We need a brushless servo joint motor for people who build small robot arms and camera gimbals. Motor, position sensor and drive go in one unit: bolt it in, plug in the cable, and the joint works. On 16 V it has to give 0.12 N m continuously at 1,100 rpm, 0.4 N m for about a second, 15 W at the shaft in short bursts, and 1,700 rpm at the top with no load. It should hold 120 g on a 100 mm arm. Some customers run anything from 7.4 to 32 V; slower is fine at the low end. It turns endlessly both ways, has no backlash, and can be turned by hand with the power off. The machine's emergency stop cuts the supply, so we don't need a brake.

Keep it within 55 mm across, 27 mm long and 120 g. The rear bolts flat to a bracket with four M3 screws on a 20 mm square, so the cables must leave sideways. The load bolts on with four M3 screws on a 20 mm circle and has an 8 mm centring spigot, 2 mm long. Expect 140 N sideways at the output face, and 2,000 hours at 1,100 rpm under that load. It has to know its absolute angle at power-up, in steps finer than 0.002 degrees. It talks RS485, up to six on one bus, with the address set without opening the unit.

It's for indoor, dry use. We expect to sell about 1,500 a year as a mid-priced product, so cost matters, but not ahead of smooth motion. How and where it gets made is up to you.

**Design reasoning**

## What the joint has to carry

- **Payload:** 0.12 kg × 9.81 × 0.1 m = 0.118 N m, just inside the continuous torque. The arm's own weight has to be balanced or deducted.
- **Power:** 0.12 N m at 1,100 rpm (115 rad/s) is 13.8 W. The 15 W burst is 0.13 N m at that speed.
- **Side load:** 140 N at the output face tilts the whole unit. At the rear roof it makes 140 × 23.4 mm = 3.3 N m, far more than the motor's torque, so it sizes the bearings and the housing.

## Torque in a flat can

| Choice | Taken | Alternative | Why it loses |
|---|---|---|---|
| Transmission | direct drive | planetary stage | 0.03 mm of tooth play at 20 mm radius is 0.09° of backlash |
| Rotor | outside | inside | with the same 10 mm core depth and all of the 55 × 27 mm room, the gap radius is 16.5 mm, not 21.5, and the stack 8 mm: 0.4 × 0.59 × 8/4.9 = 0.385 N m |
| Slots/poles | 24/28 | 12/14 | twice the flux per pole puts about 2.6 T in a 1.1 mm ring, which saturates |
| Bearings | 10 × 19 × 5 | 10 × 15 × 4 | an estimated 250 hours under the side load |

The body is 49 mm across and 23.9 mm long. From the output face up come the rotor plate (2 mm at the rim), rotor ring (10), running gap (0.4), base (8) and cover (3.5). Everything electrical is fixed, so no wire crosses the joint and it can turn endlessly.

## Winding for 16 V

The core is 43 mm across and 4.9 mm high, with 1.8 mm teeth. At 1.6 T a tooth carries about 14 µWb. Eight coils of 30 turns per phase, at a distribution factor of 0.966 (the tooth's flux already contains the pitch factor), link 3.25 mWb, or about 3.17 once the varnish between the sheets is deducted. With 14 pole pairs that gives 1.5 × 14 × 0.00317 × √2 = 0.094 N m per ampere rms.

- Rated torque takes 1.3 A and peak torque 4.25 A. The phase plug bears 4 A steady, but at standstill one of its pins can carry the full crest of 4.25 × √2 = 6.0 A.
- No-load speed is 16 / (√3 × 14 × 0.00317) = 208 rad/s, or 1,990 rpm, before drag is taken off. The flux may come out 8 % higher, at 3.43 mWb, which leaves 1,840 rpm; 35 turns would then stop at 1,580. The controller caps the speed at 1,700 rpm.
- At 1,700 rpm (178 rad/s) and that higher flux, the motor's own voltage is 178 × 14 × 0.00343 = 8.55 V of the 16 / √3 = 9.24 V available. The other 0.69 V drives 0.69 A through 1.0 Ω, enough for 1.5 × 14 × 0.00343 × 0.69 = 0.05 N m of drag. The core loses an estimated 2 W there, a drag of 2 / 178 = 0.011 N m, and the bearings add little.
- A phase holds 4.1 m of 0.3 mm wire, about 1.0 Ω. Peak torque heats the winding with 3 × 4.25² × 1.0 = 54 W. The 7.8 g of copper then warms by 18 K a second, so the controller allows peak torque for 1.5 seconds.

Two layers of 15 turns are spread over each 6 mm coil. Neighbouring coils clear each other by 0.3 mm at their inner ends, so a third layer doesn't fit. An epoxy coat of 0.15 mm insulates the slots. The magnets sit 0.35 mm from the core.

## Two bearings close together

The bearings sit in one sleeve, the front one inside the core and the rear one just behind it, with centres 8 and 14 mm from the output face. This keeps the unit short, but the 6 mm spacing magnifies the load: 140 × 14/6 = 327 N on the front bearing and 187 N on the rear one. Life is (1,720/327)³ = 145 million turns, or 2,200 hours at 1,100 rpm. The rear one reaches 11,800 hours, but as either may fail first, the pair comes to about 1,940. Static safety is 840/327 = 2.6.

Both rings are bonded with 0.02 mm of play. In the base a light press would loosen, because the aluminium seat grows away from the outer ring when warm. A wave washer, squeezed from 1 to 0.4 mm at 18 N/mm, preloads the pair with 11 N. The collar above it seats on the shaft's end, so tightening the collar doesn't load the balls.

The shaft is one piece with the rotor plate. At the front bearing it bends at 140 × 8 / 95 mm³ = 12 MPa.

## Angle, board and cables behind the rotor

The collar carries a 6 mm magnet on the axis. An 18-bit encoder chip under the drive board reads it across 0.8 mm.

The bus socket hangs under the board and the serial set-up socket sits on top. Both face a notch in the side, so plugs go in with the rear bolted flat. The bulk capacitor is 5.8 mm tall and the room under the board only 4.5 mm, so it hangs into an opening in the base's floor.

Three phase leads and two thermistor leads rise through floor slots to latching plugs. A four-way switch gives three address bits, eight addresses, and the bus terminator. A soft pad, squeezed from 2 to 1.7 mm, takes the gate driver's heat to the cover.

## Pieces for 1,500 a year

| Piece | Material | Process |
|---|---|---|
| Base, cover, rotor plate | aluminium 6061-T6 | turned from bar, milled, anodised |
| Rotor ring | mild steel S235 | turned from tube, coated |
| 14 laminations | electrical steel M270-35A | stamped, baked as one stack |
| Core insulator | epoxy resin | powder fused on the stack |
| 24 coils | enamelled copper | wound on the teeth |
| Collar | brass C360 | turned, drilled |
| Drive board | FR4 | etched, reflowed |
| 28 arc magnets, sensor magnet | neodymium | bought |
| Bearings, washer, screws, dowel, connectors, chips | – | bought |

The volume doesn't repay casting dies for three aluminium pieces whose seats need turning anyway. The 21,000 laminations do repay a stamping die. Turning asks for coaxial seats that can be cut in one chucking: both bearing seats and the stator seat in the base, and the shaft, collar pilot and ring seat on the rotor plate.

## Closing the can against the magnets' pull

1. Bake, coat and wind the core; varnish it.
2. Bond the bearings and the dowel into the base.
3. Pass the plugs up through the floor and bond the stator on the sleeve, flat to flat.
4. Press the ring on the rotor plate and bond in the magnets.
5. Guide the rotor's shaft up through the bearings in a fixture.
6. Fit washer and collar while the shaft's compound is wet, then bond in the sensor magnet.
7. Screw down the board, press in both plugs, lay on the pad and fit the cover with two M2 screws.

Cover and board come off again for service. The bearings are bonded and are not meant to be replaced.

## Check against the brief

| Target | Verdict |
|---|---|
| 55 × 27 mm | met: 49 × 23.9 mm |
| 120 g | met: turned pieces 55 g, core and coils 30, magnets 8, bearings 10, board and small parts 7 make about 110 g |
| 0.12 N m at 1,100 rpm; 120 g on 100 mm | current and voltage suffice; winding temperature to be tested |
| 0.4 N m for a second | met by calculation near standstill, for 1.5 seconds; at speed the supply limit cuts it short; the phase plug is to be tested at the crest of 6.0 A, and the supply socket at 3.4 A |
| 15 W bursts | met by calculation: 0.13 N m takes 1.4 A, and 5.1 + 2.0 = 7.1 V of the 9.24 V available |
| 1,700 rpm on 16 V | met by calculation: with the flux 8 % high, 30 turns still leave room for 0.05 N m of drag, against an estimated 0.011 from the core; flux and drag to be measured on a first motor. The price against 35 turns is 17 % more current for the same torque |
| 7.4 to 32 V | to be tested; 1,100 rpm at rated torque needs (5.1 + 1.8) × √3 = 12 V, for the motor's own voltage and the winding's resistance, and below that it runs slower |
| Endless, no backlash, turns by hand | met: no gears, no brake; magnetic drag and smoothness to be tested |
| 2,000 hours at 140 N | just missed: 2,200 hours at 90 % reliability for the front bearing, but about 1,940 for the pair; the shoulder between them must grow from 1 to 1.5 mm, and base and shaft with it, which gives about 2,250 |
| 140 N on the housing | not shown: the cover's roof must grow from 1 to 2 mm, then be tested |
| Steps under 0.002° | met: 360/2¹⁸ = 0.0014°, and the chip reads absolute angle at power-up; accuracy to be tested |
| Six on an RS485 bus | eight addresses suffice, set through the cover's window; transceiver, controller and power transistors aren't in the model yet, so their room on the board has to be laid out; communication to be tested |
| M3 patterns, 8 mm spigot, side cables | met: the bore is 8.1 × 2.5 mm |
| Mid-priced | not costed; piece and tool prices at 1,500 a year have to be worked out before release |

Trade-offs and open points:

- **Thin housing.** Spread evenly, the tilt puts about 60 MPa in the base's 1.2 mm floor and 125 MPa in the cover's 1 mm roof. Slots and window raise both locally, and 6061-T6 yields at about 275 MPa. If the side load reverses, the roof's 125 MPa is already over the alloy's fatigue strength of about 97 MPa. The roof must grow to 2 mm, which brings it to about 33 MPa; with the 0.5 mm for the bearings the unit is then 25.4 mm long. Then a load test has to settle it.
- **Supply socket.** It bears 2 A steady, while peak torque draws 54 W / 16 V = 3.4 A even at standstill. The controller holds the supply to 2 A rms over any 5 s; 1.5 s at 3.4 A makes 1.9 A. That still puts 1.7 A on pins rated 1 A, so this stays open: the socket must prove itself at that current or give way to a larger one.
- **Address switch.** Its window is in the rear face, so the address is set before bolting on, unless the bracket is open there.
- **Screw length.** Output screws may enter only 3.5 mm.
- **Open notch and gaps.** They suit dry rooms only.

design.py (build123d, millimetres) builds the pieces and their assembly, and ends with product, the parts list, where each made piece names the folder of its shop programs. Its other words: bodies: what moves as one, the first standing still; joins: how the copies of a body hold; joints: a tree, each at 0 in the pose drawn; flexible: thin and springy; cables: drawn only; order: each copy with the way it comes from, and how far; show: about six seconds of the product at work; stands: false if it is held, hung or bolted down; mounted: what a wall, door or bench holds; part_of: the larger machine; in_place: wound, tied or threaded where it sits; yearly: how many are made in a year; spec: the ratings, loads, sizes and flows of such a product; drives: what moves each axis; tools: tool points with their payload. Part 1 of 2:

FILE: design.py
"""A direct-drive, outer-rotor servo joint motor with its encoder and RS485 drive built in."""
import math

from build123d import *


# ---- The four layers, from the output face up
BODY_D = 49
PLATE_H = 2
RING_H = 10
RUNNING_GAP = 0.4
BASE_H = 8
COVER_H = 3.5
SEAM_BREAK = 0.15
LEAD_IN = 0.3
BOND_LINE = 0.05
TAP_DRILL = {2: 1.6, 3: 2.5, 4: 3.3}
PITCH = {2: 0.4, 3: 0.5, 4: 0.7}
MOUTH = 0.2  # chamfer at tapped and reamed holes and at the lead slots

# ---- Rotor end plate with its shaft
PLATE_CHAMFER = 0.3
WEB_T = 1.2
HUB_D, HUB_H = 26, 5
SCALLOP_D, SCALLOP_R = 10, 12  # lighten the hub between the output holes
ABUTMENT_D, ABUTMENT_H = 12.4, 0.5  # bears on the lower inner ring
OUTPUT_THREAD, OUTPUT_PCD, OUTPUT_HOLES = 3, 20, 4  # output face: 4 x M3 on a 20 circle
OUTPUT_TAPPED, OUTPUT_DRILLED = 3.5, 4.25  # blind, so that no screw can reach the stator
OUTPUT_BORE_D, OUTPUT_BORE_DEPTH = 8.1, 2.5  # centres the load
LIP_ID, LIP_H = 44.8, 3.1  # carries the ring and the magnets
FINGER_PLAY = 0.1  # fingers on the lip space and key the magnets
RING_ID, RING_PRESS = 46.8, 0.05  # holds over 5 N m, at 130 MPa in the ring
PILOT_D, PILOT_DEPTH = 8, 3.1  # centres the collar
SHAFT_THREAD, SHAFT_TAPPED, SHAFT_DRILLED = 4, 10.2, 11.4

# ---- Magnetic circuit: 24 slots, 28 poles
POLES, SLOTS = 28, 24
MAGNET_W, MAGNET_H, MAGNET_T = 4, 6, 1.5
CORE_D, CORE_BORE, CORE_FLAT = 43, 23, 11  # air gap 0.35; the flat takes the torque
SHEET_T, SHEETS = 0.35, 14
TOOTH_W, SLOT_MOUTH = 1.8, 1.4
SLOT_ROOT_R, SLOT_TIP_R, SLOT_CORNER = 13.6, 20.6, 0.3
INSULATOR_T, INSULATOR_ID = 0.15, 25.6  # epoxy coat on both ends of the stack and on every slot wall
WIRE_D, WIRE_PITCH, TURNS = 0.3, 0.33, 30  # two layers of 15 on each tooth; 35 turns would miss 1,700 rpm
COIL_R, COIL_L, COIL_WINDOW = 14, 6, 2.2  # inner end, length and clear width of a coil
# Phase (A = U, B = V, C = W) and sense of each coil, counterclockwise from the star point. Seen from the tooth's tip, and going
# from lead to star, a capital is wound clockwise and a small letter counterclockwise: V is wound against U and W.
# A tooth is 210 electrical degrees, so the phases lie 120 apart.
WINDING = "AabBCcaABbcC" * 2

# ---- Bearings 6800ZZ, wave washer, collar and sensor magnet
BEARING_ID, BEARING_OD, BEARING_W = 10, 19, 5  # rated 1720 N running and 840 N at rest
INNER_RING_OD, OUTER_RING_ID, SHIELD_SINK, BEARING_EDGE = 12.9, 17, 0.2, 0.3
SHOULDER_D, SHOULDER_H = 17.2, 1  # between the outer rings
BEARING_PLAY = 0.02  # at both rings, filled with retaining compound, which still holds when the aluminium is hot
WASHER_ID, WASHER_OD, WASHER_T, WASHER_WAVES = 10.2, 12.5, 0.15, 3  # 18 N a mm
WASHER_FREE, WASHER_FITTED = 1, 0.4  # 11 N of preload, and 5 N with the narrowest bearings
COLLAR_D, COLLAR_H = 12.5, 0.8
PIN_HOLE_D, PIN_HOLE_SPAN = 1.2, 9.6  # for a two-pin driver
COLLAR_PILOT_H, COLLAR_PLAY, COLLAR_STUD = 2.8, 0.02, 8.8
RELIEF_D, RELIEF_W, THREAD_CHAMFER = 3, 1.4, 0.5
SENSOR_D, SENSOR_H, SENSOR_SUNK = 6, 2.5, 2.7

# ---- Base
FLOOR_T = 2.5
SLEEVE_PLAY, STATOR_STOP_D, BEARING_SUNK = 0.04, 25, 0.1
NECK_D, NECK_H = 22, 1.7  # the sleeve runs on over the floor, round the rear bearing
WIRE_ROOM_ID, WIRE_ROOM_OD, WIRE_ROOM_DEPTH = 26, 41, 1.3  # over the coil heads
ROOM_D, ROOM_W, ROOM_FRONT, ROOM_CORNER = 44, 38, 16.7, 1.7  # the board's room in base and cover
SPIGOT_D, SPIGOT_H, SPIGOT_PLAY = 47, 1, 0.04
SEAM_GAP = 0.05  # the cover seats on the ledge under its screws
POST_X, POST_Y, POST_D = 15.5, 11, 4.6  # board posts
LEAD_X, LEAD_SLOT_L, LEAD_SLOT_W = 16.9, 10, 3.4  # the plugs pass through these slots
SCREW, SCREW_CLEAR, SCREW_TAPPED, SCREW_DRILLED = 2, 2.2, 4.3, 5
DOWEL_AT, DOWEL_D, DOWEL_L, DOWEL_SUNK = (21, -5), 2, 5, 3  # clocks the cover
DOWEL_PLAY, DOWEL_ROOM = 0.03, 2.3  # bonded in the base, sliding in the cover
DOWEL_DRILL, REAM_RUNOUT = 1.8, 0.5
NOTCH_W, NOTCH_BACK, NOTCH_CORNER = 16.5, 18.2, 2
SILL_CHAMFER, SILL_ANGLE, SILL_RUNOUT = 0.4, 33, 2

# ---- Cover
COVER_CHAMFER = 0.6
ROOF_T = 1
PORT_W = 15
MOUNT_THREAD, MOUNT_SQUARE = 3, 20  # rear face: 4 x M3 on a 20 square, tapped through
BOSS_D, BOSS_H = 6, 2.2
COVER_SCREW_SPAN, COUNTERBORE_D, COUNTERBORE_DEPTH = 43, 4.1, 2.1
WINDOW_W, WINDOW_L, WINDOW_CORNER, SWITCH_Y = 6, 7.5, 0.6, 8.5

# ---- Drive board and what stands on it
BOARD_T, BOARD_CLEAR = 1, 0.3
TONGUE_W, TONGUE_END = 14.3, 18.7
LEAD_NOTCH_X, LEAD_NOTCH_W, BOARD_CORNER = 16, 7, 0.5
MOUNT_CLEAR = 3.6  # a long mounting screw passes through the board, and may enter 8.5 deep
BUS_W, BUS_L, BUS_H, BUS_PITCH, BUS_PINS = 12, 6, 3.7, 1.5, 6  # JST ZH, side entry
SERIAL_W, SERIAL_L, SERIAL_H, SERIAL_PITCH, SERIAL_PINS = 7.1, 5.3, 1.9, 1.25, 3  # Molex PanelMate
SERIAL_AT = (-1.7, -18.1)  # middle of its mouth
LED_AT = (5.5, -17.8)
PHASE_W, PHASE_L, PHASE_H, PHASE_PITCH, PHASES = 7.4, 6.5, 1.8, 1.7, 3  # Hirose DF65
NTC_W, NTC_L, NTC_H, NTC_PITCH = 4.2, 4.5, 1.55, 1.2  # Molex Pico-EZmate
PHASE_MOUTH_X, NTC_MOUTH_X = 13.2, -14.2  # where the leads leave these two sockets
PHASE_PLUG_W, PHASE_PLUG_L, KEY_RIB = 5.8, 5.5, 0.4
NTC_PLUG_W, NTC_PLUG_L = 3.1, 3.8
SOCKET_FLOOR, PLUG_PLAY, PLUG_PROUD = 0.2, 0.05, 0.5
BARB, BARB_AT, BARB_L, BARB_H = 0.4, 1.5, 1.3, 0.8
SWITCH_W, SWITCH_L, SWITCH_H, SWITCH_PITCH, SWITCH_WAYS = 5.4, 6.7, 2.5, 1.27, 4
SLIDER, SLIDER_H, SLIDER_THROW, FILM_T = 0.75, 0.5, 1, 0.06
DRIVER_AT, DRIVER_W, DRIVER_H = (-3.5, -0.5), 6, 0.8
PAD_T = 2  # squeezed to 1.7
ENCODER_L, ENCODER_W, ENCODER_H = 5, 4.4, 1.1  # 0.8 over the sensor magnet
CAN_AT, CAN_D, CAN_H, CAN_WELL_D = (7, 15.2), 6.3, 5.8, 7.2  # the bulk capacitor hangs into a well in the base's floor

# ---- Wiring
LEAD_D, LEAD_BEND = 0.9, 2.8
LEAD_RISE_X, LEAD_STAGGER = 17.8, 0.3  # the phase leads rise here, through the floor and the board's notch
NTC_LEAD_D, NTC_LEAD_BEND, NTC_X = 0.5, 2, -17.8
BEAD_D, BEAD_L = 1.4, 3
SLEEVE_D, SLEEVE_L = 1.4, 4
SPLICE_R, SPLICE_PITCH, SPLICE_TOOTH = 16.2, 1.5, 2  # the splices are bonded to the coil heads and take the leads' pull
LINK_R, STAR_R, STAR_TOOTH = 13.1, 15.2, 6  # lane of the coil links and place of the star point

# ---- Sizes that follow
BODY_R = BODY_D / 2
SHAFT_D = BEARING_ID - BEARING_PLAY
SEAT_D = BEARING_OD + BEARING_PLAY
STATOR_SEAT_D = CORE_BORE - SLEEVE_PLAY
STATOR_SEAT_FLAT = CORE_FLAT - SLEEVE_PLAY / 2
LIP_D = RING_ID + RING_PRESS
STACK_H = SHEETS * SHEET_T
COIL_BUILD = WIRE_PITCH + WIRE_D
LEDGE_H = BASE_H - SPIGOT_H
RIM_H = BASE_H - SEAM_GAP
CEILING_H = COVER_H - ROOF_T
TOOTH_ANGLE = 360 / SLOTS
LEAD_SLOT_END = (LEAD_SLOT_L - LEAD_SLOT_W) / 2

# ---- Heights over the output face
Z_BASE = PLATE_H + RING_H + RUNNING_GAP
Z_COVER = Z_BASE + BASE_H
Z_REAR = Z_COVER + COVER_H
Z_BOARD = Z_BASE + LEDGE_H
Z_PARTS = Z_BOARD + BOARD_T
Z_MAGNET = PLATE_H + LIP_H
Z_CORE = Z_MAGNET + (MAGNET_H - STACK_H) / 2
Z_HEADS = Z_CORE + STACK_H + INSULATOR_T + COIL_BUILD
Z_SPLICES = Z_HEADS + SLEEVE_D / 2
Z_FRONT_BEARING = HUB_H + ABUTMENT_H
Z_REAR_BEARING = Z_FRONT_BEARING + BEARING_W + SHOULDER_H
Z_WASHER = Z_REAR_BEARING + BEARING_W
Z_COLLAR = Z_WASHER + WASHER_FITTED

# ---- Heights in the base, from the underside of its floor
SLEEVE_END = Z_FRONT_BEARING - BEARING_SUNK - Z_BASE
STATOR_STOP = Z_CORE + STACK_H - Z_BASE
FRONT_SHOULDER = SLEEVE_END + BEARING_SUNK + BEARING_W
REAR_SHOULDER = FRONT_SHOULDER + SHOULDER_H
NECK_TOP = FLOOR_T + NECK_H

CORNERS = [(1, 1), (-1, 1), (-1, -1), (1, -1)]
POSTS = [(sx * POST_X, sy * POST_Y) for sx, sy in CORNERS]
MOUNTS = [(sx * MOUNT_SQUARE / 2, sy * MOUNT_SQUARE / 2) for sx, sy in CORNERS]
COVER_SCREWS = [(side * COVER_SCREW_SPAN / 2, 0) for side in (1, -1)]
PIN_HOLES = [(side * PIN_HOLE_SPAN / 2, 0) for side in (1, -1)]
SPLICES = [(SPLICE_R + k * SPLICE_PITCH, SPLICE_TOOTH) for k in range(PHASES)] + [(STAR_R, STAR_TOOTH)]
ON_FLOOR = (Align.CENTER, Align.CENTER, Align.MIN)
HANGING = (Align.CENTER, Align.CENTER, Align.MAX)
FROM_MOUTH = (Align.CENTER, Align.MIN, Align.MIN)


def polar(radius, angle, z=0):
    return [radius * math.cos(math.radians(angle)), radius * math.sin(math.radians(angle)), z]


OUTPUTS = [tuple(polar(OUTPUT_PCD / 2, k * 360 / OUTPUT_HOLES)[:2]) for k in range(OUTPUT_HOLES)]
SCALLOPS = [tuple(polar(SCALLOP_R, (k + 0.5) * 360 / OUTPUT_HOLES)[:2]) for k in range(OUTPUT_HOLES)]


def at_height(points, z):
    return [(x, y, z) for x, y in points]


def half_section(*points):
    """The half section of a turned piece, as (radius, height) points."""
    with BuildSketch(Plane.XZ) as section:
        with BuildLine():
            Polyline(*points, close=True)
        make_face()
    return section.sketch


def room_outline(clear=0):
    """The board's room: a circle with flats at the cover screws and behind the notch."""
    with BuildSketch() as room:
        Circle(ROOM_D / 2 - clear)
        with Locations((0, clear - ROOM_FRONT)):
            Rectangle(ROOM_W - 2 * clear, BODY_D, align=(Align.CENTER, Align.MIN), mode=Mode.INTERSECT)
    return room.sketch


def base_pocket():
    """The room in the base, round the four board posts and out through the notch."""
    outline = room_outline()
    with BuildSketch() as pocket:
        add(outline)
        with GridLocations(2 * POST_X - POST_D + BODY_R, 2 * POST_Y - POST_D + BODY_R, 2, 2):
            RectangleRounded(BODY_R, BODY_R, POST_D / 2, mode=Mode.SUBTRACT)
        on_wall = lambda v: math.hypot(v.X, v.Y) > ROOM_D / 2 - 0.01 or abs(v.X) > ROOM_W / 2 - 0.01
        fillet(pocket.vertices().filter_by(on_wall), ROOM_CORNER)
        Rectangle(NOTCH_W, BODY_R + 4, align=(Align.CENTER, Align.MAX))
    return pocket.sketch


def cover_pocket():
    """The room in the cover, with the port for the board's tongue and the serial plug."""
    outline = room_outline()
    with BuildSketch() as pocket:
        add(outline)
        fillet(pocket.vertices(), ROOM_CORNER)
        Rectangle(PORT_W, NOTCH_BACK + 3, align=(Align.CENTER, Align.MAX))
    return pocket.sketch


def cover_notch():
    with BuildSketch() as notch:
        with Locations((0, -NOTCH_BACK)):
            RectangleRounded(NOTCH_W, BODY_R + 5 - NOTCH_BACK, NOTCH_CORNER, align=(Align.CENTER, Align.MAX))
    return notch.sketch


def switch_window():
    with BuildSketch() as window:
        with Locations((0, SWITCH_Y)):
            RectangleRounded(WINDOW_W, WINDOW_L, WINDOW_CORNER)
    return window.sketch


def lead_slots():
    with BuildSketch() as slots:
        with Locations((LEAD_X, 0), (-LEAD_X, 0)):
            SlotOverall(LEAD_SLOT_L, LEAD_SLOT_W, rotation=90)
    return slots.sketch


def winding_slot(lap=0):
    """Corners of one winding slot that lies along x, out through its mouth; lap narrows it all round."""
    flank = math.radians(TOOTH_ANGLE / 2)
    beside = TOOTH_W / 2 + lap
    on_flank = lambda r: (r * math.cos(flank) + beside * math.sin(flank), r * math.sin(flank) - beside * math.cos(flank))
    tip, mouth = SLOT_TIP_R - lap, SLOT_MOUTH / 2 - lap
    side = [on_flank(SLOT_ROOT_R + lap), on_flank(tip - SLOT_CORNER), (tip, mouth), (CORE_D / 2 + 0.5, mouth)]
    return [(x, -y) for x, y in side] + side[::-1]


def toothed_disc(lap=0):
    """The stator's outline with its 24 teeth."""
    with BuildSketch() as slot:
        Polygon(*winding_slot(lap), align=None)
        fillet(slot.vertices().sort_by(Axis.X)[:4], SLOT_CORNER)
    with BuildSketch() as disc:
        Circle(CORE_D / 2)
        with PolarLocations(0, SLOTS, start_angle=TOOTH_ANGLE / 2):
            add(slot.sketch, mode=Mode.SUBTRACT)
    return disc.sketch


# ---------------------------------------------------------------- made pieces

def make_cover():
    spigot = (SPIGOT_D - SPIGOT_PLAY) / 2
    section = half_section((0, -SPIGOT_H), (spigot - LEAD_IN, -SPIGOT_H), (spigot, LEAD_IN - SPIGOT_H), (spigot, 0),
                           (BODY_R - SEAM_BREAK, 0), (BODY_R, SEAM_BREAK), (BODY_R, COVER_H), (0, COVER_H))
    notch, pocket, window = cover_notch(), cover_pocket(), switch_window()
    with BuildPart() as cover:
        revolve(section, Axis.Z)
        extrude(notch, COVER_H, both=True, mode=Mode.SUBTRACT)
        chamfer(cover.faces().sort_by(Axis.Z)[-1].edges(), COVER_CHAMFER)
        extrude(pocket, CEILING_H, both=True, mode=Mode.SUBTRACT)
        with Locations(*at_height(MOUNTS, CEILING_H)):
            Cylinder(BOSS_D / 2, BOSS_H, align=HANGING)
        extrude(window, COVER_H, mode=Mode.SUBTRACT)
        with Locations(*at_height(MOUNTS, COVER_H)):
            CounterSinkHole(MOUNT_THREAD / 2, MOUNT_THREAD / 2 + MOUTH, counter_sink_angle=90)
        with Locations(*at_height(COVER_SCREWS, COVER_H)):
            CounterBoreHole(SCREW_CLEAR / 2, COUNTERBORE_D / 2, COUNTERBORE_DEPTH)
        with Locations(Location((*DOWEL_AT, -SPIGOT_H), (180, 0, 0))):
            CounterSinkHole((DOWEL_D + DOWEL_PLAY) / 2, DOWEL_D / 2 + MOUTH, DOWEL_ROOM, 90)
            Hole(DOWEL_DRILL / 2, DOWEL_ROOM + REAM_RUNOUT)
    return cover.part


def make_base():
    seat, sleeve, recess = SEAT_D / 2, STATOR_SEAT_D / 2, SPIGOT_D / 2
    section = half_section(
        (seat + LEAD_IN, SLEEVE_END), (sleeve - LEAD_IN, SLEEVE_END), (sleeve, SLEEVE_END + LEAD_IN), (sleeve, STATOR_STOP),
        (STATOR_STOP_D / 2, STATOR_STOP), (STATOR_STOP_D / 2, 0), (BODY_R - SEAM_BREAK, 0), (BODY_R, SEAM_BREAK),
        (BODY_R, RIM_H - SEAM_BREAK), (BODY_R - SEAM_BREAK, RIM_H), (recess + LEAD_IN, RIM_H), (recess, RIM_H - LEAD_IN),
        (recess, LEDGE_H), (seat + LEAD_IN, LEDGE_H), (seat + LEAD_IN, NECK_TOP), (seat, NECK_TOP - LEAD_IN),
        (seat, REAR_SHOULDER), (SHOULDER_D / 2, REAR_SHOULDER), (SHOULDER_D / 2, FRONT_SHOULDER), (seat, FRONT_SHOULDER),
        (seat, SLEEVE_END + LEAD_IN))
    sill_r, sill_z = BODY_R - SILL_CHAMFER + SILL_RUNOUT, FLOOR_T - SILL_RUNOUT
    sill = half_section((BODY_R - SILL_CHAMFER, FLOOR_T), (sill_r, sill_z), (sill_r, FLOOR_T))
    pocket, slots = base_pocket(), lead_slots()
    with BuildPart() as base:
        revolve(section, Axis.Z)
        with BuildSketch(Plane.XY.offset(NECK_TOP)):
            add(pocket)
        extrude(amount=BASE_H, mode=Mode.SUBTRACT)
        with BuildSketch(Plane.XY.offset(FLOOR_T)):
            add(pocket)
            Circle(NECK_D / 2, mode=Mode.SUBTRACT)
        extrude(amount=NECK_H, mode=Mode.SUBTRACT)
        revolve(sill.rotate(Axis.Z, -90 - SILL_ANGLE / 2), Axis.Z, SILL_ANGLE, mode=Mode.SUBTRACT)
        with Locations(*[tuple(polar(sill_r, side * SILL_ANGLE / 2 - 90, sill_z)) for side in (1, -1)]):
            Cone(0, SILL_RUNOUT, SILL_RUNOUT, align=ON_FLOOR, mode=Mode.SUBTRACT)
        with BuildSketch():
            Circle(WIRE_ROOM_OD / 2)
            Circle(WIRE_ROOM_ID / 2, mode=Mode.SUBTRACT)
        extrude(amount=WIRE_ROOM_DEPTH, mode=Mode.SUBTRACT)
        extrude(slots, FLOOR_T, mode=Mode.SUBTRACT)
        chamfer(base.edges(Select.LAST).filter_by(Plane.XY), MOUTH)
        with Locations(CAN_AT):
            Cylinder(CAN_WELL_D / 2, FLOOR_T, align=ON_FLOOR, mode=Mode.SUBTRACT)
        with Locations((0, STATOR_SEAT_FLAT, SLEEVE_END)):
            Box(CORE_BORE, 1, STATOR_STOP - SLEEVE_END, align=FROM_MOUTH, mode=Mode.SUBTRACT)
        with Locations(*at_height(POSTS + COVER_SCREWS, LEDGE_H)):
            CounterSinkHole(SCREW / 2, SCREW / 2 + MOUTH, SCREW_TAPPED, 90)
            Hole(TAP_DRILL[SCREW] / 2, SCREW_DRILLED)
        with Locations((*DOWEL_AT, LEDGE_H)):
            CounterSinkHole((DOWEL_D + DOWEL_PLAY) / 2, DOWEL_D / 2 + MOUTH, DOWEL_SUNK, 90)
            Hole(DOWEL_DRILL / 2, DOWEL_SUNK + REAM_RUNOUT)
    return base.part


def make_rotor_plate():
    shaft, lip, bore, pilot = SHAFT_D / 2, LIP_D / 2, OUTPUT_BORE_D / 2, PILOT_D / 2
    tips = Z_FRONT_BEARING
    section = half_section(
        (0, OUTPUT_BORE_DEPTH), (bore, OUTPUT_BORE_DEPTH), (bore, LEAD_IN), (bore + LEAD_IN, 0), (BODY_R - PLATE_CHAMFER, 0),
        (BODY_R, PLATE_CHAMFER), (BODY_R, PLATE_H - SEAM_BREAK), (BODY_R - SEAM_BREAK, PLATE_H), (lip, PLATE_H),
        (lip, tips - 2 * LEAD_IN), (lip - LEAD_IN, tips), (LIP_ID / 2, tips), (LIP_ID / 2, WEB_T), (HUB_D / 2, WEB_T),
        (HUB_D / 2, HUB_H), (ABUTMENT_D / 2, HUB_H), (ABUTMENT_D / 2, Z_FRONT_BEARING), (shaft, Z_FRONT_BEARING),
        (shaft, Z_COLLAR - LEAD_IN), (shaft - LEAD_IN / 2, Z_COLLAR), (pilot + LEAD_IN, Z_COLLAR), (pilot, Z_COLLAR - LEAD_IN),
        (pilot, Z_COLLAR - PILOT_DEPTH), (0, Z_COLLAR - PILOT_DEPTH))
    with BuildPart() as plate:
        revolve(section, Axis.Z)
        with BuildSketch(Plane.XY.offset(Z_MAGNET)):
            with PolarLocations(LIP_ID / 2, POLES):
                Rectangle(2 * MAGNET_T, MAGNET_W + FINGER_PLAY)
        extrude(amount=tips - Z_MAGNET, mode=Mode.SUBTRACT)
        with Locations(*at_height(SCALLOPS, WEB_T)):
            Cylinder(SCALLOP_D / 2, HUB_H, align=ON_FLOOR, mode=Mode.SUBTRACT)
        with Locations((0, 0, Z_COLLAR)):
            Hole(SHAFT_THREAD / 2, SHAFT_TAPPED)
            Hole(TAP_DRILL[SHAFT_THREAD] / 2, SHAFT_DRILLED)
        with Locations(*[Location((x, y, 0), (180, 0, 0)) for x, y in OUTPUTS]):
            CounterSinkHole(OUTPUT_THREAD / 2, OUTPUT_THREAD / 2 + MOUTH, OUTPUT_TAPPED, 90)
            Hole(TAP_DRILL[OUTPUT_THREAD] / 2, OUTPUT_DRILLED)
    return plate.part


def make_rotor_ring():
    bore = RING_ID / 2
    section = half_section((bore + LEAD_IN, 0), (BODY_R - SEAM_BREAK, 0), (BODY_R, SEAM_BREAK), (BODY_R, RING_H - SEAM_BREAK),
                           (BODY_R - SEAM_BREAK, RING_H), (bore + LEAD_IN, RING_H), (bore, RING_H - LEAD_IN), (bore, LEAD_IN))
    with BuildPart() as ring:
        revolve(section, Axis.Z)
    return ring.part


def make_collar():
    pilot, stud, rim, seat = (PILOT_D - COLLAR_PLAY) / 2, SHAFT_THREAD / 2, COLLAR_D / 2, (SENSOR_D + BOND_LINE) / 2
    section = half_section(
        (0, -COLLAR_STUD), (stud - THREAD_CHAMFER, -COLLAR_STUD), (stud, THREAD_CHAMFER - COLLAR_STUD),
        (stud, -COLLAR_PILOT_H - RELIEF_W), (RELIEF_D / 2, -COLLAR_PILOT_H - RELIEF_W), (RELIEF_D / 2, -COLLAR_PILOT_H),
        (pilot - LEAD_IN, -COLLAR_PILOT_H), (pilot, LEAD_IN - COLLAR_PILOT_H), (pilot, 0), (rim, 0),
        (rim, COLLAR_H - SEAM_BREAK), (rim - SEAM_BREAK, COLLAR_H), (seat + LEAD_IN, COLLAR_H), (seat, COLLAR_H - LEAD_IN),
        (seat, COLLAR_H - SENSOR_SUNK), (0, COLLAR_H - SENSOR_SUNK))
    with BuildPart() as collar:
        revolve(section, Axis.Z)
        with Locations(*at_height(PIN_HOLES, COLLAR_H)):
            Hole(PIN_HOLE_D / 2, COLLAR_H)
    return collar.part


def make_stator_lamination():
    disc = toothed_disc()
    with BuildSketch() as bore:
        Circle(CORE_BORE / 2)
        with Locations((0, CORE_FLAT)):
            Rectangle(CORE_BORE, 1, align=(Align.CENTER, Align.MIN), mode=Mode.SUBTRACT)
    with BuildPart() as lamination:
        extrude(disc, SHEET_T)
        extrude(bore.sketch, SHEET_T, mode=Mode.SUBTRACT)
    return lamination.part


def make_drive_board():
    outline = room_outline(BOARD_CLEAR)
    with BuildPart() as board:
        with BuildSketch() as shape:
            add(outline)
            Rectangle(TONGUE_W, TONGUE_END, align=(Align.CENTER, Align.MAX))
            fillet(shape.vertices().group_by(Axis.Y)[1].sort_by(Axis.X)[1:3], BOARD_CORNER)
            with PolarLocations(LEAD_NOTCH_X, 2):
                RectangleRounded(LEAD_NOTCH_W, LEAD_NOTCH_W, BOARD_CORNER, align=(Align.MIN, Align.CENTER), mode=Mode.SUBTRACT)
        extrude(amount=BOARD_T)
        with Locations(*POSTS):
            Hole(SCREW_CLEAR / 2)
        with Locations(*MOUNTS):
            Hole(MOUNT_CLEAR / 2)
    return board.part


# ---------------------------------------------------------------- bought pieces

def make_core_insulator():
    """The epoxy skin that is fused on the stack, which stands on z = 0; bore, stop face and air gap are masked."""
    coated, bare = toothed_disc(INSULATOR_T), toothed_disc()
    with BuildPart() as insulator:
        with BuildSketch(Plane.XY.offset(-INSULATOR_T)):
            add(coated)
            Circle(INSULATOR_ID / 2, mode=Mode.SUBTRACT)
        extrude(amount=STACK_H + 2 * INSULATOR_T)
        extrude(bare, STACK_H, mode=Mode.SUBTRACT)
    return insulator.part


def make_stator_coil():
    """The 30 turns on one tooth, which lies along z: out in the first layer, back in the second."""
    window = STACK_H + 2 * INSULATOR_T
    with BuildPart() as coil:
        with BuildSketch():
            RectangleRounded(window + 2 * COIL_BUILD, COIL_WINDOW + 2 * COIL_BUILD, COIL_BUILD + WIRE_D / 2)
        extrude(amount=COIL_L)
        fillet(coil.edges().filter_by(Plane.XY), WIRE_D)
        with BuildSketch():
            RectangleRounded(window, COIL_WINDOW, WIRE_D / 2)
        extrude(amount=COIL_L, mode=Mode.SUBTRACT)
    return coil.part


def make_rotor_magnet():
    back = RING_ID / 2 - BOND_LINE
    with BuildPart() as magnet:
        with BuildSketch():
            with Locations((-back, 0)):
                Circle(back)
                Circle(back - MAGNET_T, mode=Mode.SUBTRACT)
            Rectangle(4 * MAGNET_T, MAGNET_W, mode=Mode.INTERSECT)
        extrude(amount=MAGNET_H)
    return magnet.part


def make_sensor_magnet():
    with BuildPart() as magnet:
        Cylinder(SENSOR_D / 2, SENSOR_H, align=ON_FLOOR)
        chamfer(magnet.edges().filter_by(GeomType.CIRCLE), 0.2)
    return magnet.part


def make_bearing_inner_ring():
    with BuildPart() as ring:
        Cylinder(INNER_RING_OD / 2, BEARING_W, align=ON_FLOOR)
        Hole(BEARING_ID / 2)
        chamfer(ring.edges().filter_by(GeomType.CIRCLE).group_by(SortBy.RADIUS)[0], BEARING_EDGE)
    return ring.part


def make_bearing_outer_ring():
    """The outer ring with the balls between its two sunk shields."""
    with BuildPart() as ring:
        Cylinder(BEARING_OD / 2, BEARING_W, align=ON_FLOOR)
        chamfer(ring.edges().filter_by(GeomType.CIRCLE), BEARING_EDGE)
        Hole(INNER_RING_OD / 2 + 0.05)
        with Locations((0, 0, 0), (0, 0, BEARING_W)):
            Cylinder(OUTER_RING_ID / 2, 2 * SHIELD_SINK, mode=Mode.SUBTRACT)
    return ring.part


def make_wave_washer():
    """Drawn at its free height, about its middle plane."""
    rise, steps = (WASHER_FREE - WASHER_T) / 2, 8 * WASHER_WAVES
    wave = [(360 * k / steps, rise * math.cos(2 * math.pi * WASHER_WAVES * k / steps) - WASHER_T / 2) for k in range(steps)]
    with BuildLine() as rims:
        for across in (WASHER_ID, WASHER_OD):
            Spline(*[tuple(polar(across / 2, angle, z)) for angle, z in wave], periodic=True)
    with BuildPart() as washer:
        add(Solid.extrude(Face.make_surface_from_curves(*rims.edges()), (0, 0, WASHER_T)))
    return washer.part


def make_dowel():
    with BuildPart() as dowel:
        Cylinder(DOWEL_D / 2, DOWEL_L, align=ON_FLOOR)
        chamfer(dowel.edges().filter_by(GeomType.CIRCLE), 0.2)
    return dowel.part


def make_cover_screw():
    """ISO 4762 M2 x 6."""
    length, head_d, head_h, key, key_depth = 6, 3.8, 2, 1.5, 1.1
    with BuildPart() as screw:
        Cylinder(head_d / 2, head_h, align=ON_FLOOR)
        Cylinder(SCREW / 2, length, align=HANGING)
        rims = screw.edges().filter_by(GeomType.CIRCLE).sort_by(Axis.Z)
        chamfer([rims[0], rims[-1]], 0.2)
        with BuildSketch(Plane.XY.offset(head_h)):
            RegularPolygon(key / 2, 6, major_radius=False)
        extrude(amount=-key_depth, mode=Mode.SUBTRACT)
    return screw.part


def make_board_screw():
    """ISO 7045 M2 x 4."""
    length, head_d, head_h = 4, 4, 1.6
    with BuildPart() as screw:
        Cylinder(head_d / 2, head_h, align=ON_FLOOR)
        fillet(screw.edges().sort_by(Axis.Z)[-1], head_h / 2)
        Cylinder(SCREW / 2, length, align=HANGING)
        chamfer(screw.edges().sort_by(Axis.Z)[0], 0.2)
        with BuildSketch(Plane.XY.offset(head_h)):
            Rectangle(2.1, 0.5)
            Rectangle(0.5, 2.1)
        extrude(amount=-1, mode=Mode.SUBTRACT)
    return screw.part


def make_bus_socket():
    """Mouth at y = 0, seat on z = 0; the two side grooves key the plug."""
    mouth_w, mouth_h, depth, floor = 9.6, 2.8, 4.5, 0.3
    groove_span, groove_h = 10.6, 1
    pin_d, pin_z, pin_l, tail_l = 0.5, 1.7, 3.7, 0.8
    with BuildPart() as socket:
        Box(BUS_W, BUS_L, BUS_H, align=FROM_MOUTH)
        with Locations((0, 0, floor)):
            Box(mouth_w, depth, mouth_h, align=FROM_MOUTH, mode=Mode.SUBTRACT)
        with Locations((0, 0, floor + mouth_h - groove_h)):
            Box(groove_span, depth, groove_h, align=FROM_MOUTH, mode=Mode.SUBTRACT)
        with BuildSketch(Plane.XZ.offset(-depth)):
            with Locations((0, pin_z)), GridLocations(BUS_PITCH, 0, BUS_PINS, 1):
                Circle(pin_d / 2)
        extrude(amount=pin_l)
        with Locations((0, BUS_L, 0)), GridLocations(BUS_PITCH, 0, BUS_PINS, 1):
            Box(pin_d, tail_l, floor, align=FROM_MOUTH)
    return socket.part


def make_serial_socket():
    """Mouth at y = 0, seat on z = 0: two ears, a roof set back between them, and a solder tab each side."""
    mouth_w, mouth_h, depth, floor, ear_l = 4.8, 1.35, 3.8, 0.2, 0.8
    pin_w, pin_l, pin_h, pin_z, tail_l = 0.3, 2, 0.55, 0.6, 1.4
    tab_w, tab_l, tab_back = 0.9, 2.5, 0.3
    with BuildPart() as socket:
        Box(SERIAL_W, SERIAL_L, SERIAL_H, align=FROM_MOUTH)
        with Locations((0, 0, floor)):
            Box(mouth_w, depth, mouth_h, align=FROM_MOUTH, mode=Mode.SUBTRACT)
        Box(mouth_w, ear_l, SERIAL_H, align=FROM_MOUTH, mode=Mode.SUBTRACT)
        with Locations((0, depth - pin_l, pin_z)), GridLocations(SERIAL_PITCH, 0, SERIAL_PINS, 1):
            Box(pin_w, pin_l, pin_h, align=FROM_MOUTH)
        with Locations((0, SERIAL_L, 0)), GridLocations(SERIAL_PITCH, 0, SERIAL_PINS, 1):
            Box(pin_w, tail_l, floor, align=FROM_MOUTH)
        with Locations((0, tab_back, 0)), GridLocations(SERIAL_W + tab_w, 0, 2, 1):
            Box(tab_w, tab_l, floor, align=FROM_MOUTH)
    return socket.part


def make_phase_socket():
    """Wire exit at y = 0, seat on z = 0; the plug is pressed in from above, its barbs drop into the side windows, and a rib keys it."""
    tail_w, tail_l = 0.6, 0.9
    with BuildPart() as socket:
        Box(PHASE_W, PHASE_L, PHASE_H, align=FROM_MOUTH)
        with Locations((0, 0, SOCKET_FLOOR)):
            Box(PHASE_PLUG_W + 2 * PLUG_PLAY, PHASE_PLUG_L + PLUG_PLAY, PHASE_H, align=FROM_MOUTH, mode=Mode.SUBTRACT)
        with Locations((0, BARB_AT - PLUG_PLAY, SOCKET_FLOOR)):
            Box(PHASE_W, BARB_L + 2 * PLUG_PLAY, BARB_H + PLUG_PLAY, align=FROM_MOUTH, mode=Mode.SUBTRACT)
        with Locations((PHASE_PITCH / 2, 0, SOCKET_FLOOR)):
            Box(KEY_RIB, PHASE_PLUG_L + PLUG_PLAY, KEY_RIB, align=FROM_MOUTH)
        with Locations((0, PHASE_L, 0)), GridLocations(PHASE_PITCH, 0, PHASES, 1):
            Box(tail_w, tail_l, SOCKET_FLOOR, align=FROM_MOUTH)
    return socket.part


def plug_barbs(width):
    """The section through the two barbs of a plug that is pressed in from above."""
    side, catch = width / 2, SOCKET_FLOOR + BARB_H
    with BuildSketch(Plane.XZ.offset(-BARB_AT)) as barbs:
        Polygon((-side, SOCKET_FLOOR), (side, SOCKET_FLOOR), (side + BARB, catch), (-side - BARB, catch), align=None)
    return barbs.sketch


def make_phase_plug():
    """Drawn as it sits in its socket, with a barb on each side."""
    barbs = plug_barbs(PHASE_PLUG_W)
    with BuildPart() as plug:
        with Locations((0, -PLUG_PROUD, SOCKET_FLOOR)):
            Box(PHASE_PLUG_W, PHASE_PLUG_L + PLUG_PROUD, PHASE_H - SOCKET_FLOOR, align=FROM_MOUTH)
        extrude(barbs, -BARB_L)
        with Locations((PHASE_PITCH / 2, -PLUG_PROUD, SOCKET_FLOOR)):
            Box(KEY_RIB + 2 * PLUG_PLAY, PHASE_PLUG_L + PLUG_PROUD, KEY_RIB + PLUG_PLAY, align=FROM_MOUTH, mode=Mode.SUBTRACT)
    return plug.part


def make_thermistor_socket():
    """Wire exit at y = 0, seat on z = 0; the plug is pressed in from above."""
    with BuildPart() as socket:
        Box(NTC_W, NTC_L, NTC_H, align=FROM_MOUTH)
        with Locations((0, 0, SOCKET_FLOOR)):
            Box(NTC_PLUG_W + 2 * PLUG_PLAY, NTC_PLUG_L + PLUG_PLAY, NTC_H, align=FROM_MOUTH, mode=Mode.SUBTRACT)
        with Locations((0, BARB_AT - PLUG_PLAY, SOCKET_FLOOR)):
            Box(NTC_W, BARB_L + 2 * PLUG_PLAY, BARB_H + PLUG_PLAY, align=FROM_MOUTH, mode=Mode.SUBTRACT)
    return socket.part


def make_thermistor_plug():
    """Drawn as it sits in its socket, with a barb on each side."""
    barbs = plug_barbs(NTC_PLUG_W)
    with BuildPart() as plug:
        with Locations((0, -PLUG_PROUD, SOCKET_FLOOR)):
            Box(NTC_PLUG_W, NTC_PLUG_L + PLUG_PROUD, NTC_H - SOCKET_FLOOR, align=FROM_MOUTH)
        extrude(barbs, -BARB_L)
    return plug.part


def make_bulk_capacitor():
    """A surface-mount can on its square foot."""
    foot_w, foot_h = 6.6, 1
    with BuildPart() as can:
        Cylinder(CAN_D / 2, CAN_H, align=ON_FLOOR)
        fillet(can.edges().sort_by(Axis.Z)[-1], 0.3)
        Box(foot_w, foot_w, foot_h, align=ON_FLOOR)
    return can.part


def make_address_switch():
    with BuildPart() as switch:
        Box(SWITCH_W, SWITCH_L, SWITCH_H, align=ON_FLOOR)
        with Locations((0, 0, SWITCH_H)), GridLocations(0, SWITCH_PITCH, 1, SWITCH_WAYS):
            Box(SLIDER + SLIDER_THROW, SLIDER, SLIDER_H, align=HANGING, mode=Mode.SUBTRACT)
        with GridLocations(SWITCH_W + 1.4, SWITCH_PITCH, 2, SWITCH_WAYS):
            Box(1.4, 0.4, 0.2, align=ON_FLOOR)
    return switch.part


def make_switch_slider():
    with BuildPart() as slider:
        Box(SLIDER, SLIDER, SLIDER_H, align=ON_FLOOR)
    return slider.part


def make_switch_film():
    with BuildPart() as film:
        with BuildSketch():
            RectangleRounded(SWITCH_W, SWITCH_L, 0.4)
        extrude(amount=FILM_T)
    return film.part


def make_status_led():
    """Size 0603."""
    with BuildPart() as led:
        Box(1.6, 0.8, 0.3, align=ON_FLOOR)
        with BuildSketch(Plane.XY.offset(0.3)):
            Rectangle(1.2, 0.8)
        extrude(amount=0.5, taper=10)
    return led.part


def make_encoder_chip():
    """TSSOP-16."""
    with BuildPart() as chip:
        Box(ENCODER_L, ENCODER_W, ENCODER_H, align=ON_FLOOR)
        with GridLocations(0.65, ENCODER_W + 1, 8, 2):
            Box(0.25, 1, 0.3, align=ON_FLOOR)
    return chip.part


def make_gate_driver():
    """WQFN-40."""
    with BuildPart() as chip:
        Box(DRIVER_W, DRIVER_W, DRIVER_H, align=ON_FLOOR)
    return chip.part


def make_thermal_pad():
    with BuildPart() as pad:
        Box(DRIVER_W, DRIVER_W, PAD_T, align=ON_FLOOR)
    return pad.part


def make_thermistor():
    with BuildPart() as bead:
        Cylinder(BEAD_D / 2, BEAD_L, rotation=(90, 0, 0))
        fillet(bead.edges().filter_by(GeomType.CIRCLE), 0.5)
    return bead.part


def make_splice_sleeve():
    with BuildPart() as sleeve:
        Cylinder(SLEEVE_D / 2, SLEEVE_L, align=ON_FLOOR)
        Hole(LEAD_D / 2)
    return sleeve.part

if __name__ == "__main__":
    lamination, coil = make_stator_lamination(), make_stator_coil()
    north, south, sleeve, slider = make_rotor_magnet(), make_rotor_magnet(), make_splice_sleeve(), make_switch_slider()
    inner_ring, outer_ring = make_bearing_inner_ring(), make_bearing_outer_ring()
    cover_screw, board_screw = make_cover_screw(), make_board_screw()
    poles = [Rot(0, 0, k * 360 / POLES) * Pos(RING_ID / 2 - BOND_LINE, 0, Z_MAGNET) for k in range(POLES)]
    teeth = [Rot(0, 0, k * TOOTH_ANGLE) * Location(Plane((COIL_R, 0, Z_CORE + STACK_H / 2), x_dir=(0, 0, 1), z_dir=(1, 0, 0))) for k in range(SLOTS)]
    ways = [Pos(-SLIDER_THROW / 2, SWITCH_Y, Z_PARTS + SWITCH_H - SLIDER_H) * way for way in GridLocations(0, SWITCH_PITCH, 1, SWITCH_WAYS)]
    assembly = Compound(children=[
        Location((0, 0, Z_BASE)) * make_base(),  # Base-1
        Location((0, 0, Z_COVER)) * make_cover(),  # Cover-1
        *[Location((x, y, Z_REAR - COUNTERBORE_DEPTH)) * cover_screw for x, y in COVER_SCREWS],  # Cover screw
        Location((*DOWEL_AT, Z_BOARD - DOWEL_SUNK)) * make_dowel(),  # Dowel-1
        *[Location((0, 0, Z_CORE + k * SHEET_T)) * lamination for k in range(SHEETS)],  # Stator lamination
        Location((0, 0, Z_CORE)) * make_core_insulator(),  # Core insulator-1
        *[tooth * coil for tooth in teeth],  # Stator coil
        *[Rot(0, 0, tooth * TOOTH_ANGLE) * Location((radius, 0, Z_SPLICES), (-90, 0, 0)) * sleeve for radius, tooth in SPLICES],  # Splice sleeve
        Location((NTC_X, 0, Z_HEADS + BEAD_D / 2)) * make_thermistor(),  # Thermistor-1
        *[Location((0, 0, z)) * outer_ring for z in (Z_FRONT_BEARING, Z_REAR_BEARING)],  # Bearing outer ring
        *[Location((0, 0, z)) * inner_ring for z in (Z_FRONT_BEARING, Z_REAR_BEARING)],  # Bearing inner ring
        Location((0, 0, 0)) * make_rotor_plate(),  # Rotor plate-1
        Location((0, 0, PLATE_H)) * make_rotor_ring(),  # Rotor ring-1
        *[pole * north for pole in poles[0::2]],  # Rotor magnet north
        *[pole * south for pole in poles[1::2]],  # Rotor magnet south
        Location((0, 0, Z_WASHER + WASHER_FITTED / 2)) * make_wave_washer(),  # Wave washer-1
        Location((0, 0, Z_COLLAR)) * make_collar(),  # Collar-1
        Location((0, 0, Z_COLLAR + COLLAR_H - SENSOR_SUNK)) * make_sensor_magnet(),  # Sensor magnet-1
        Location((0, 0, Z_BOARD)) * make_drive_board(),  # Drive board-1
        *[Location((x, y, Z_PARTS)) * board_screw for x, y in POSTS],  # Board screw
        Location((0, -TONGUE_END, Z_BOARD), (0, 180, 0)) * make_bus_socket(),  # Bus socket-1
        Location((0, 0, Z_BOARD), (0, 180, 0)) * make_encoder_chip(),  # Encoder chip-1
        Location((*CAN_AT, Z_BOARD), (0, 180, 0)) * make_bulk_capacitor(),  # Bulk capacitor-1
        Location((*SERIAL_AT, Z_PARTS)) * make_serial_socket(),  # Serial socket-1
        Location((*LED_AT, Z_PARTS)) * make_status_led(),  # Status LED-1
        Location((*DRIVER_AT, Z_PARTS)) * make_gate_driver(),  # Gate driver-1
        Location((*DRIVER_AT, Z_PARTS + DRIVER_H)) * make_thermal_pad(),  # Thermal pad-1
        Location((PHASE_MOUTH_X, 0, Z_PARTS), (0, 0, 90)) * make_phase_socket(),  # Phase socket-1
        Location((PHASE_MOUTH_X, 0, Z_PARTS), (0, 0, 90)) * make_phase_plug(),  # Phase plug-1
        Location((NTC_MOUTH_X, 0, Z_PARTS), (0, 0, -90)) * make_thermistor_socket(),  # Thermistor socket-1
        Location((NTC_MOUTH_X, 0, Z_PARTS), (0, 0, -90)) * make_thermistor_plug(),  # Thermistor plug-1
        Location((0, SWITCH_Y, Z_PARTS)) * make_address_switch(),  # Address switch-1
        *[way * slider for way in ways],  # Switch slider
        Location((0, SWITCH_Y, Z_PARTS + SWITCH_H)) * make_switch_film(),  # Switch film-1
    ])


# ---------------------------------------------------------------- wiring

UP, DOWN = [0, 0, 1], [0, 0, -1]
# Teeth of phases U, V and W, from lead to star, and each tooth's sense.
PHASE_TEETH = [[STAR_TOOTH + k for k, coil in enumerate(WINDING) if coil.upper() == phase] for phase in "ABC"]
SENSE = {STAR_TOOTH + k: 1 if coil.isupper() else -1 for k, coil in enumerate(WINDING)}


def wire(d, finish, *stops):
    return {"d": d, "finish": finish, "through": [["stator", list(point), list(way)] for point, way in stops]}


def round_core(radius, tooth, z):
    """A stop of a wire that runs round the core."""
    return polar(radius, tooth * TOOTH_ANGLE, z), polar(1, tooth * TOOTH_ANGLE + 90)


def clockwise(radius, tooth, before, z=Z_SPLICES):
    """A stop of a wire that runs the other way, so far before that tooth."""
    point, way = round_core(radius, tooth, z)
    return [p + before * w for p, w in zip(point, way)], [-w for w in way]


def phase_lead(phase, colour):
    """From its splice straight up through the floor and the board's notch, and over to the plug; it needs no slack."""
    x, y, z_plug = LEAD_RISE_X + (phase - 1) * LEAD_STAGGER, (phase - 1) * PHASE_PITCH, Z_PARTS + (PHASE_H + SOCKET_FLOOR) / 2
    splice, foot = clockwise(*SPLICES[phase], 0), Vector(x, y, Z_SPLICES)
    run = (foot - Vector(*splice[0])).normalized()
    return wire(
        LEAD_D, colour, clockwise(*SPLICES[phase], SLEEVE_L / 2), splice, (foot - run * LEAD_BEND, run),
        ((x, y, Z_SPLICES + LEAD_BEND), UP), ((x, y, z_plug - LEAD_BEND), UP),
        ((x - LEAD_BEND, y, z_plug), (-1, 0, 0)), ((PHASE_MOUTH_X + PLUG_PROUD, y, z_plug), (-1, 0, 0)))


def coil_links(phase):
    """One phase's enamelled wire: from the first coil to its splice, from coil to coil, and into the star point.
    It goes down into a coil at one flank of the tooth and comes up at the other, as the coil's sense has it."""
    teeth, radius, on_heads = PHASE_TEETH[phase], SPLICES[phase][0], Z_HEADS + WIRE_D / 2
    flank = math.degrees(COIL_WINDOW / 2 / COIL_R) / TOOTH_ANGLE
    way_in, way_out = lambda tooth: tooth + SENSE[tooth] * flank, lambda tooth: tooth - SENSE[tooth] * flank
    tail = lambda place: round_core(COIL_R + WIRE_D / 2, place, on_heads)
    lane = lambda first, last: [round_core(LINK_R, k, on_heads + (phase - 1) * WIRE_PITCH) for k in range(first + 1, last)]
    start = [clockwise(radius, k, 0, on_heads) for k in (way_in(teeth[0]), *range(teeth[0] - 1, SPLICE_TOOTH + 1, -1))]
    links = [[*start, clockwise(*SPLICES[phase], SLEEVE_L), clockwise(*SPLICES[phase], SLEEVE_L / 2)]]
    links += [[tail(way_out(a)), *lane(a, b), tail(way_in(b))] for a, b in zip(teeth, teeth[1:])]
    side, lift, _ = polar(WIRE_D * 0.6, 120 * phase + 120)
    links.append([tail(way_out(teeth[-1])), *lane(teeth[-1], SLOTS + STAR_TOOTH - 1), round_core(STAR_R + side, STAR_TOOTH, Z_SPLICES + lift)])
    return [wire(WIRE_D, "copper", *link) for link in links]


def thermistor_lead(y):
    z_plug = Z_PARTS + NTC_H - NTC_LEAD_D
    return wire(NTC_LEAD_D, "white plastic", ((NTC_X, y, Z_HEADS + BEAD_D), UP), ((NTC_X, y, z_plug - NTC_LEAD_BEND), UP),
                ((NTC_X + NTC_LEAD_BEND, y, z_plug), (1, 0, 0)), ((NTC_MOUTH_X - PLUG_PROUD, y, z_plug), (1, 0, 0)))


def copies(name, count):
    return [f"{name}-{k + 1}" for k in range(count)]


LAMINATIONS = copies("Stator lamination", SHEETS)
COILS = copies("Stator coil", SLOTS)
SLEEVES = copies("Splice sleeve", len(SPLICES))
NORTHS, SOUTHS = copies("Rotor magnet north", POLES // 2), copies("Rotor magnet south", POLES // 2)
SWITCH = ["Address switch-1", *copies("Switch slider", SWITCH_WAYS), "Switch film-1"]
UNDER_BOARD = ["Bus socket-1", "Encoder chip-1", "Bulk capacitor-1"]
OVER_BOARD = ["Serial socket-1", "Status LED-1", "Gate driver-1", "Phase socket-1", "Thermistor socket-1"]
BEARING = "ball bearing 6800ZZ 10x19x5"
DIP_SWITCH = "DIP switch KingTek DSHP04TS, 4 ways, 1.27 mm, tape sealed, 24 V 25 mA"
ALUMINIUM, ANODISED = "aluminium 6061-T6", "#333335 anodised"
CORE_STEEL = "electrical steel M270-35A"

product = {
    "name": "Brushless servo joint motor",
    "yearly": 1500,
    "pieces": {
        "Base": {"folder": "base", "material": ALUMINIUM, "finish": ANODISED},
        "Cover": {"folder": "cover", "material": ALUMINIUM, "finish": ANODISED},
        "Rotor plate": {"folder": "rotor_plate", "material": ALUMINIUM, "finish": ANODISED,
                        "threads": [{"male": False, "d": SHAFT_THREAD, "pitch": PITCH[SHAFT_THREAD],
                                     "from": [0, 0, Z_COLLAR - PILOT_DEPTH], "to": [0, 0, Z_COLLAR - SHAFT_TAPPED]}]},
        "Rotor ring": {"folder": "rotor_ring", "material": "mild steel S235", "finish": "#303134 paint"},  # electrocoated
        "Collar": {"folder": "collar", "material": "brass C360", "finish": "brass",
                   "threads": [{"male": True, "d": SHAFT_THREAD, "pitch": PITCH[SHAFT_THREAD],
                                "from": [0, 0, -COLLAR_PILOT_H - RELIEF_W], "to": [0, 0, -COLLAR_STUD]}]},
        # The strip comes with a bonding varnish, which also insulates sheet from sheet.
        "Stator lamination": {"folder": "stator_lamination", "material": CORE_STEEL, "finish": "steel"},
        "Core insulator": {"bought": f"insulating epoxy resin powder, class F, fused {INSULATOR_T} thick on the stack", "material": "epoxy resin",
                           "finish": "#2f7d5b plastic", "grams": 0.7},
        "Stator coil": {"bought": f"enamelled copper wire {WIRE_D} mm, 0.52 m, {TURNS} turns wound on the tooth", "material": "copper", "finish": "copper",
                        "grams": 0.33},
        "Rotor magnet north": {"bought": "arc magnet NdFeB N42SH 4x6x1.5, north inside", "finish": "nickel", "material": "neodymium", "grams": 0.27},
        "Rotor magnet south": {"bought": "arc magnet NdFeB N42SH 4x6x1.5, south inside", "finish": "nickel", "material": "neodymium", "grams": 0.27},
        "Sensor magnet": {"bought": "MAGNET 6x2.5", "finish": "nickel"},  # a disc that is magnetised across its diameter
        # Balls, cage and shields are drawn with the outer ring
        "Bearing outer ring": {"bought": BEARING, "finish": "steel", "material": "bearing steel 100Cr6", "grams": 3.5},
        "Bearing inner ring": {"bought": BEARING, "finish": "steel", "material": "bearing steel 100Cr6", "grams": 1.5},
        "Wave washer": {"bought": f"wave spring washer {WASHER_ID}x{WASHER_OD}x{WASHER_T}, free height {WASHER_FREE}", "finish": "steel",
                        "material": "spring steel", "flexible": True},
        "Dowel": {"bought": "ISO2338 2x5"},
        "Cover screw": {"bought": "ISO4762 M2x6", "finish": "blackened steel"},
        "Board screw": {"bought": "ISO7045 M2x4", "finish": "stainless steel"},
        "Drive board": {"folder": "drive_board", "material": "FR4", "finish": "#24443a plastic"},
        "Bus socket": {"bought": "socket JST ZH S6B-ZR-SM4A-TF, 6 pins, 50 V, 1 A a pin", "finish": "#e4dcc0 plastic", "material": "PA6", "grams": 0.3},
        "Serial socket": {"bought": "socket Molex PanelMate 53780-0370, 3 pins, 1 A", "finish": "#cdbf9c plastic", "material": "PA6", "grams": 0.1},
        "Phase socket": {"bought": "socket Hirose DF65-3P-1.7V, 3 pins, 4 A steady", "finish": "dark grey plastic", "material": "PA6", "grams": 0.2},
        "Phase plug": {"bought": "keyed plug Hirose DF65-3S-1.7C, 3 pins, 4 A steady", "finish": "black plastic", "material": "PA6", "grams": 0.15},
        "Thermistor socket": {"bought": "socket Molex Pico-EZmate 78171-0002, 2 pins", "finish": "#e4dcc0 plastic", "material": "PA6", "grams": 0.03},
        "Thermistor plug": {"bought": "keyed plug Molex Pico-EZmate 78172-0002, 2 pins", "finish": "black plastic", "material": "PA6", "grams": 0.03},
        "Address switch": {"bought": DIP_SWITCH, "finish": "#5f5012 plastic", "material": "PA6", "grams": 0.15},
        "Switch slider": {"bought": DIP_SWITCH, "finish": "#f2d02a plastic", "material": "PA6"},
        "Switch film": {"bought": DIP_SWITCH, "finish": "#b8860b clear", "material": "polyimide"},
        "Status LED": {"bought": "chip LED 0603 green, 2 V 5 mA", "finish": "#d8dcd0 plastic", "grams": 0.002},
        "Encoder chip": {"bought": "magnetic encoder chip MT6825, 18 bit absolute, 3.3 V, TSSOP-16", "finish": "black plastic", "grams": 0.06},
        "Gate driver": {"bought": "three-phase gate driver chip DRV8323H, 6 to 60 V, WQFN-40", "finish": "black plastic", "grams": 0.1},
        "Bulk capacitor": {"bought": "aluminium electrolytic capacitor 47 uF 50 V, 105 C, SMD 6.3x5.8", "finish": "aluminium", "grams": 0.3},
        "Thermal pad": {"bought": "thermal gap pad 6x6x2, self-adhesive", "finish": "#8fa6c4 rubber", "material": "silicone", "grams": 0.2},
        "Thermistor": {"bought": "NTC thermistor bead 10k B3950", "finish": "black plastic", "grams": 0.03},
        "Splice sleeve": {"bought": "heat-shrink tube 1.6/0.8 x 4", "finish": "black rubber", "material": "rubber", "grams": 0.01},
    },
    "bodies": {
        "stator": ["Base-1"],
        "rotor": ["Rotor plate-1", "Rotor ring-1", *NORTHS, *SOUTHS, *copies("Bearing inner ring", 2), "Wave washer-1", "Collar-1", "Sensor magnet-1"],
    },
    "joins": [
        *[[a, b, "glue"] for a, b in zip(LAMINATIONS, LAMINATIONS[1:])],
        *[[sheet, "Base-1", "glue"] for sheet in LAMINATIONS],
        ["Core insulator-1", LAMINATIONS[0], "glue"],
        ["Core insulator-1", LAMINATIONS[-1], "glue"],
        *[[coil, "Core insulator-1", "glue"] for coil in COILS],  # the winding's varnish
        ["Thermistor-1", COILS[SLOTS // 2], "glue"],
        *[[sleeve, COILS[tooth], "glue"] for sleeve, (_, tooth) in zip(SLEEVES, SPLICES)],  # laced down and varnished
        *[[ring, "Base-1", "glue"] for ring in copies("Bearing outer ring", 2)],
        *[[ring, "Rotor plate-1", "glue"] for ring in copies("Bearing inner ring", 2)],
        ["Dowel-1", "Base-1", "glue"],
        ["Rotor ring-1", "Rotor plate-1", "press"],  # pressed on wet with retaining compound
        # At these threads glue is a medium thread locker, which driver and key undo
        ["Collar-1", "Rotor plate-1", "glue"],
        *[[screw, "Base-1", "glue"] for screw in copies("Cover screw", len(COVER_SCREWS)) + copies("Board screw", len(POSTS))],
        *[[magnet, seat, "glue"] for magnet in NORTHS + SOUTHS for seat in ("Rotor ring-1", "Rotor plate-1")],
        ["Sensor magnet-1", "Collar-1", "glue"],
        *[[part, "Drive board-1", "solder"] for part in UNDER_BOARD + OVER_BOARD + SWITCH[:1]],
        ["Phase plug-1", "Phase socket-1", "snap"],
        ["Thermistor plug-1", "Thermistor socket-1", "snap"],
        ["Thermal pad-1", "Gate driver-1", "glue"],  # the pad's own tacky face
    ],
    "joints": [{"name": "output", "type": "hinge", "on": "stator", "moves": "rotor", "at": [0, 0, Z_REAR_BEARING - SHOULDER_H / 2], "axis": UP}],
    # Direct drive: 0.094 N m an ampere rms; the controller caps the speed at 1,700 rpm; no brake.
    "drives": [{"joint": "output", "by": [LAMINATIONS[SHEETS // 2], NORTHS[0]], "rated": 0.12, "peak": 0.4, "speed": 1700 * 6, "brake": False}],
    "tools": [{"on": "Rotor plate-1", "at": [0, 0, 0], "payload_kg": 0.12}],
    # Rails: V+, 16 V (7.4 to 32), 1.3 A rated, from the outside supply on two pins each of the bus socket, 2 A steady.
    #        Peak torque draws 3.4 A and warms the winding 18 K a second: the controller allows it 1.5 s, and holds the
    #        supply to 2 A rms over any 5 s. Under 12 V the voltage no longer reaches 1,100 rpm at rated torque.
    #        A 47 uF electrolytic damps plugging in (39 V from 32), and a 600 W clamp stays under 48 V at the motor's crest.
    #        Over 35 V the controller stops feeding back and shorts the phases, so that braking heats the winding.
    #        3.3 V, 0.1 A, from the board's step-down converter.
    # Motor: six 60 V transistors, which the gate driver switches and trips at 0.13 V (9 A hot, 24 A cold); 1.3 A rms rated,
    #        4.25 A rms (6.0 A crest) at peak torque, by the phase plug and three thin-walled PTFE leads, AWG 24.
    # Encoder: on the board, by SPI. Thermistor: controller's analogue input, by its plug and two AWG 30 leads.
    # No brake, fan, fuse or stop button: the machine fuses V+, and its stop circuit cuts it. No wire crosses the joint.
    "cables": [
        phase_lead(0, "yellow plastic"), phase_lead(1, "red plastic"), phase_lead(2, "blue plastic"),
        *[link for phase in range(PHASES) for link in coil_links(phase)],
        thermistor_lead(-NTC_PITCH / 2), thermistor_lead(NTC_PITCH / 2),
    ],
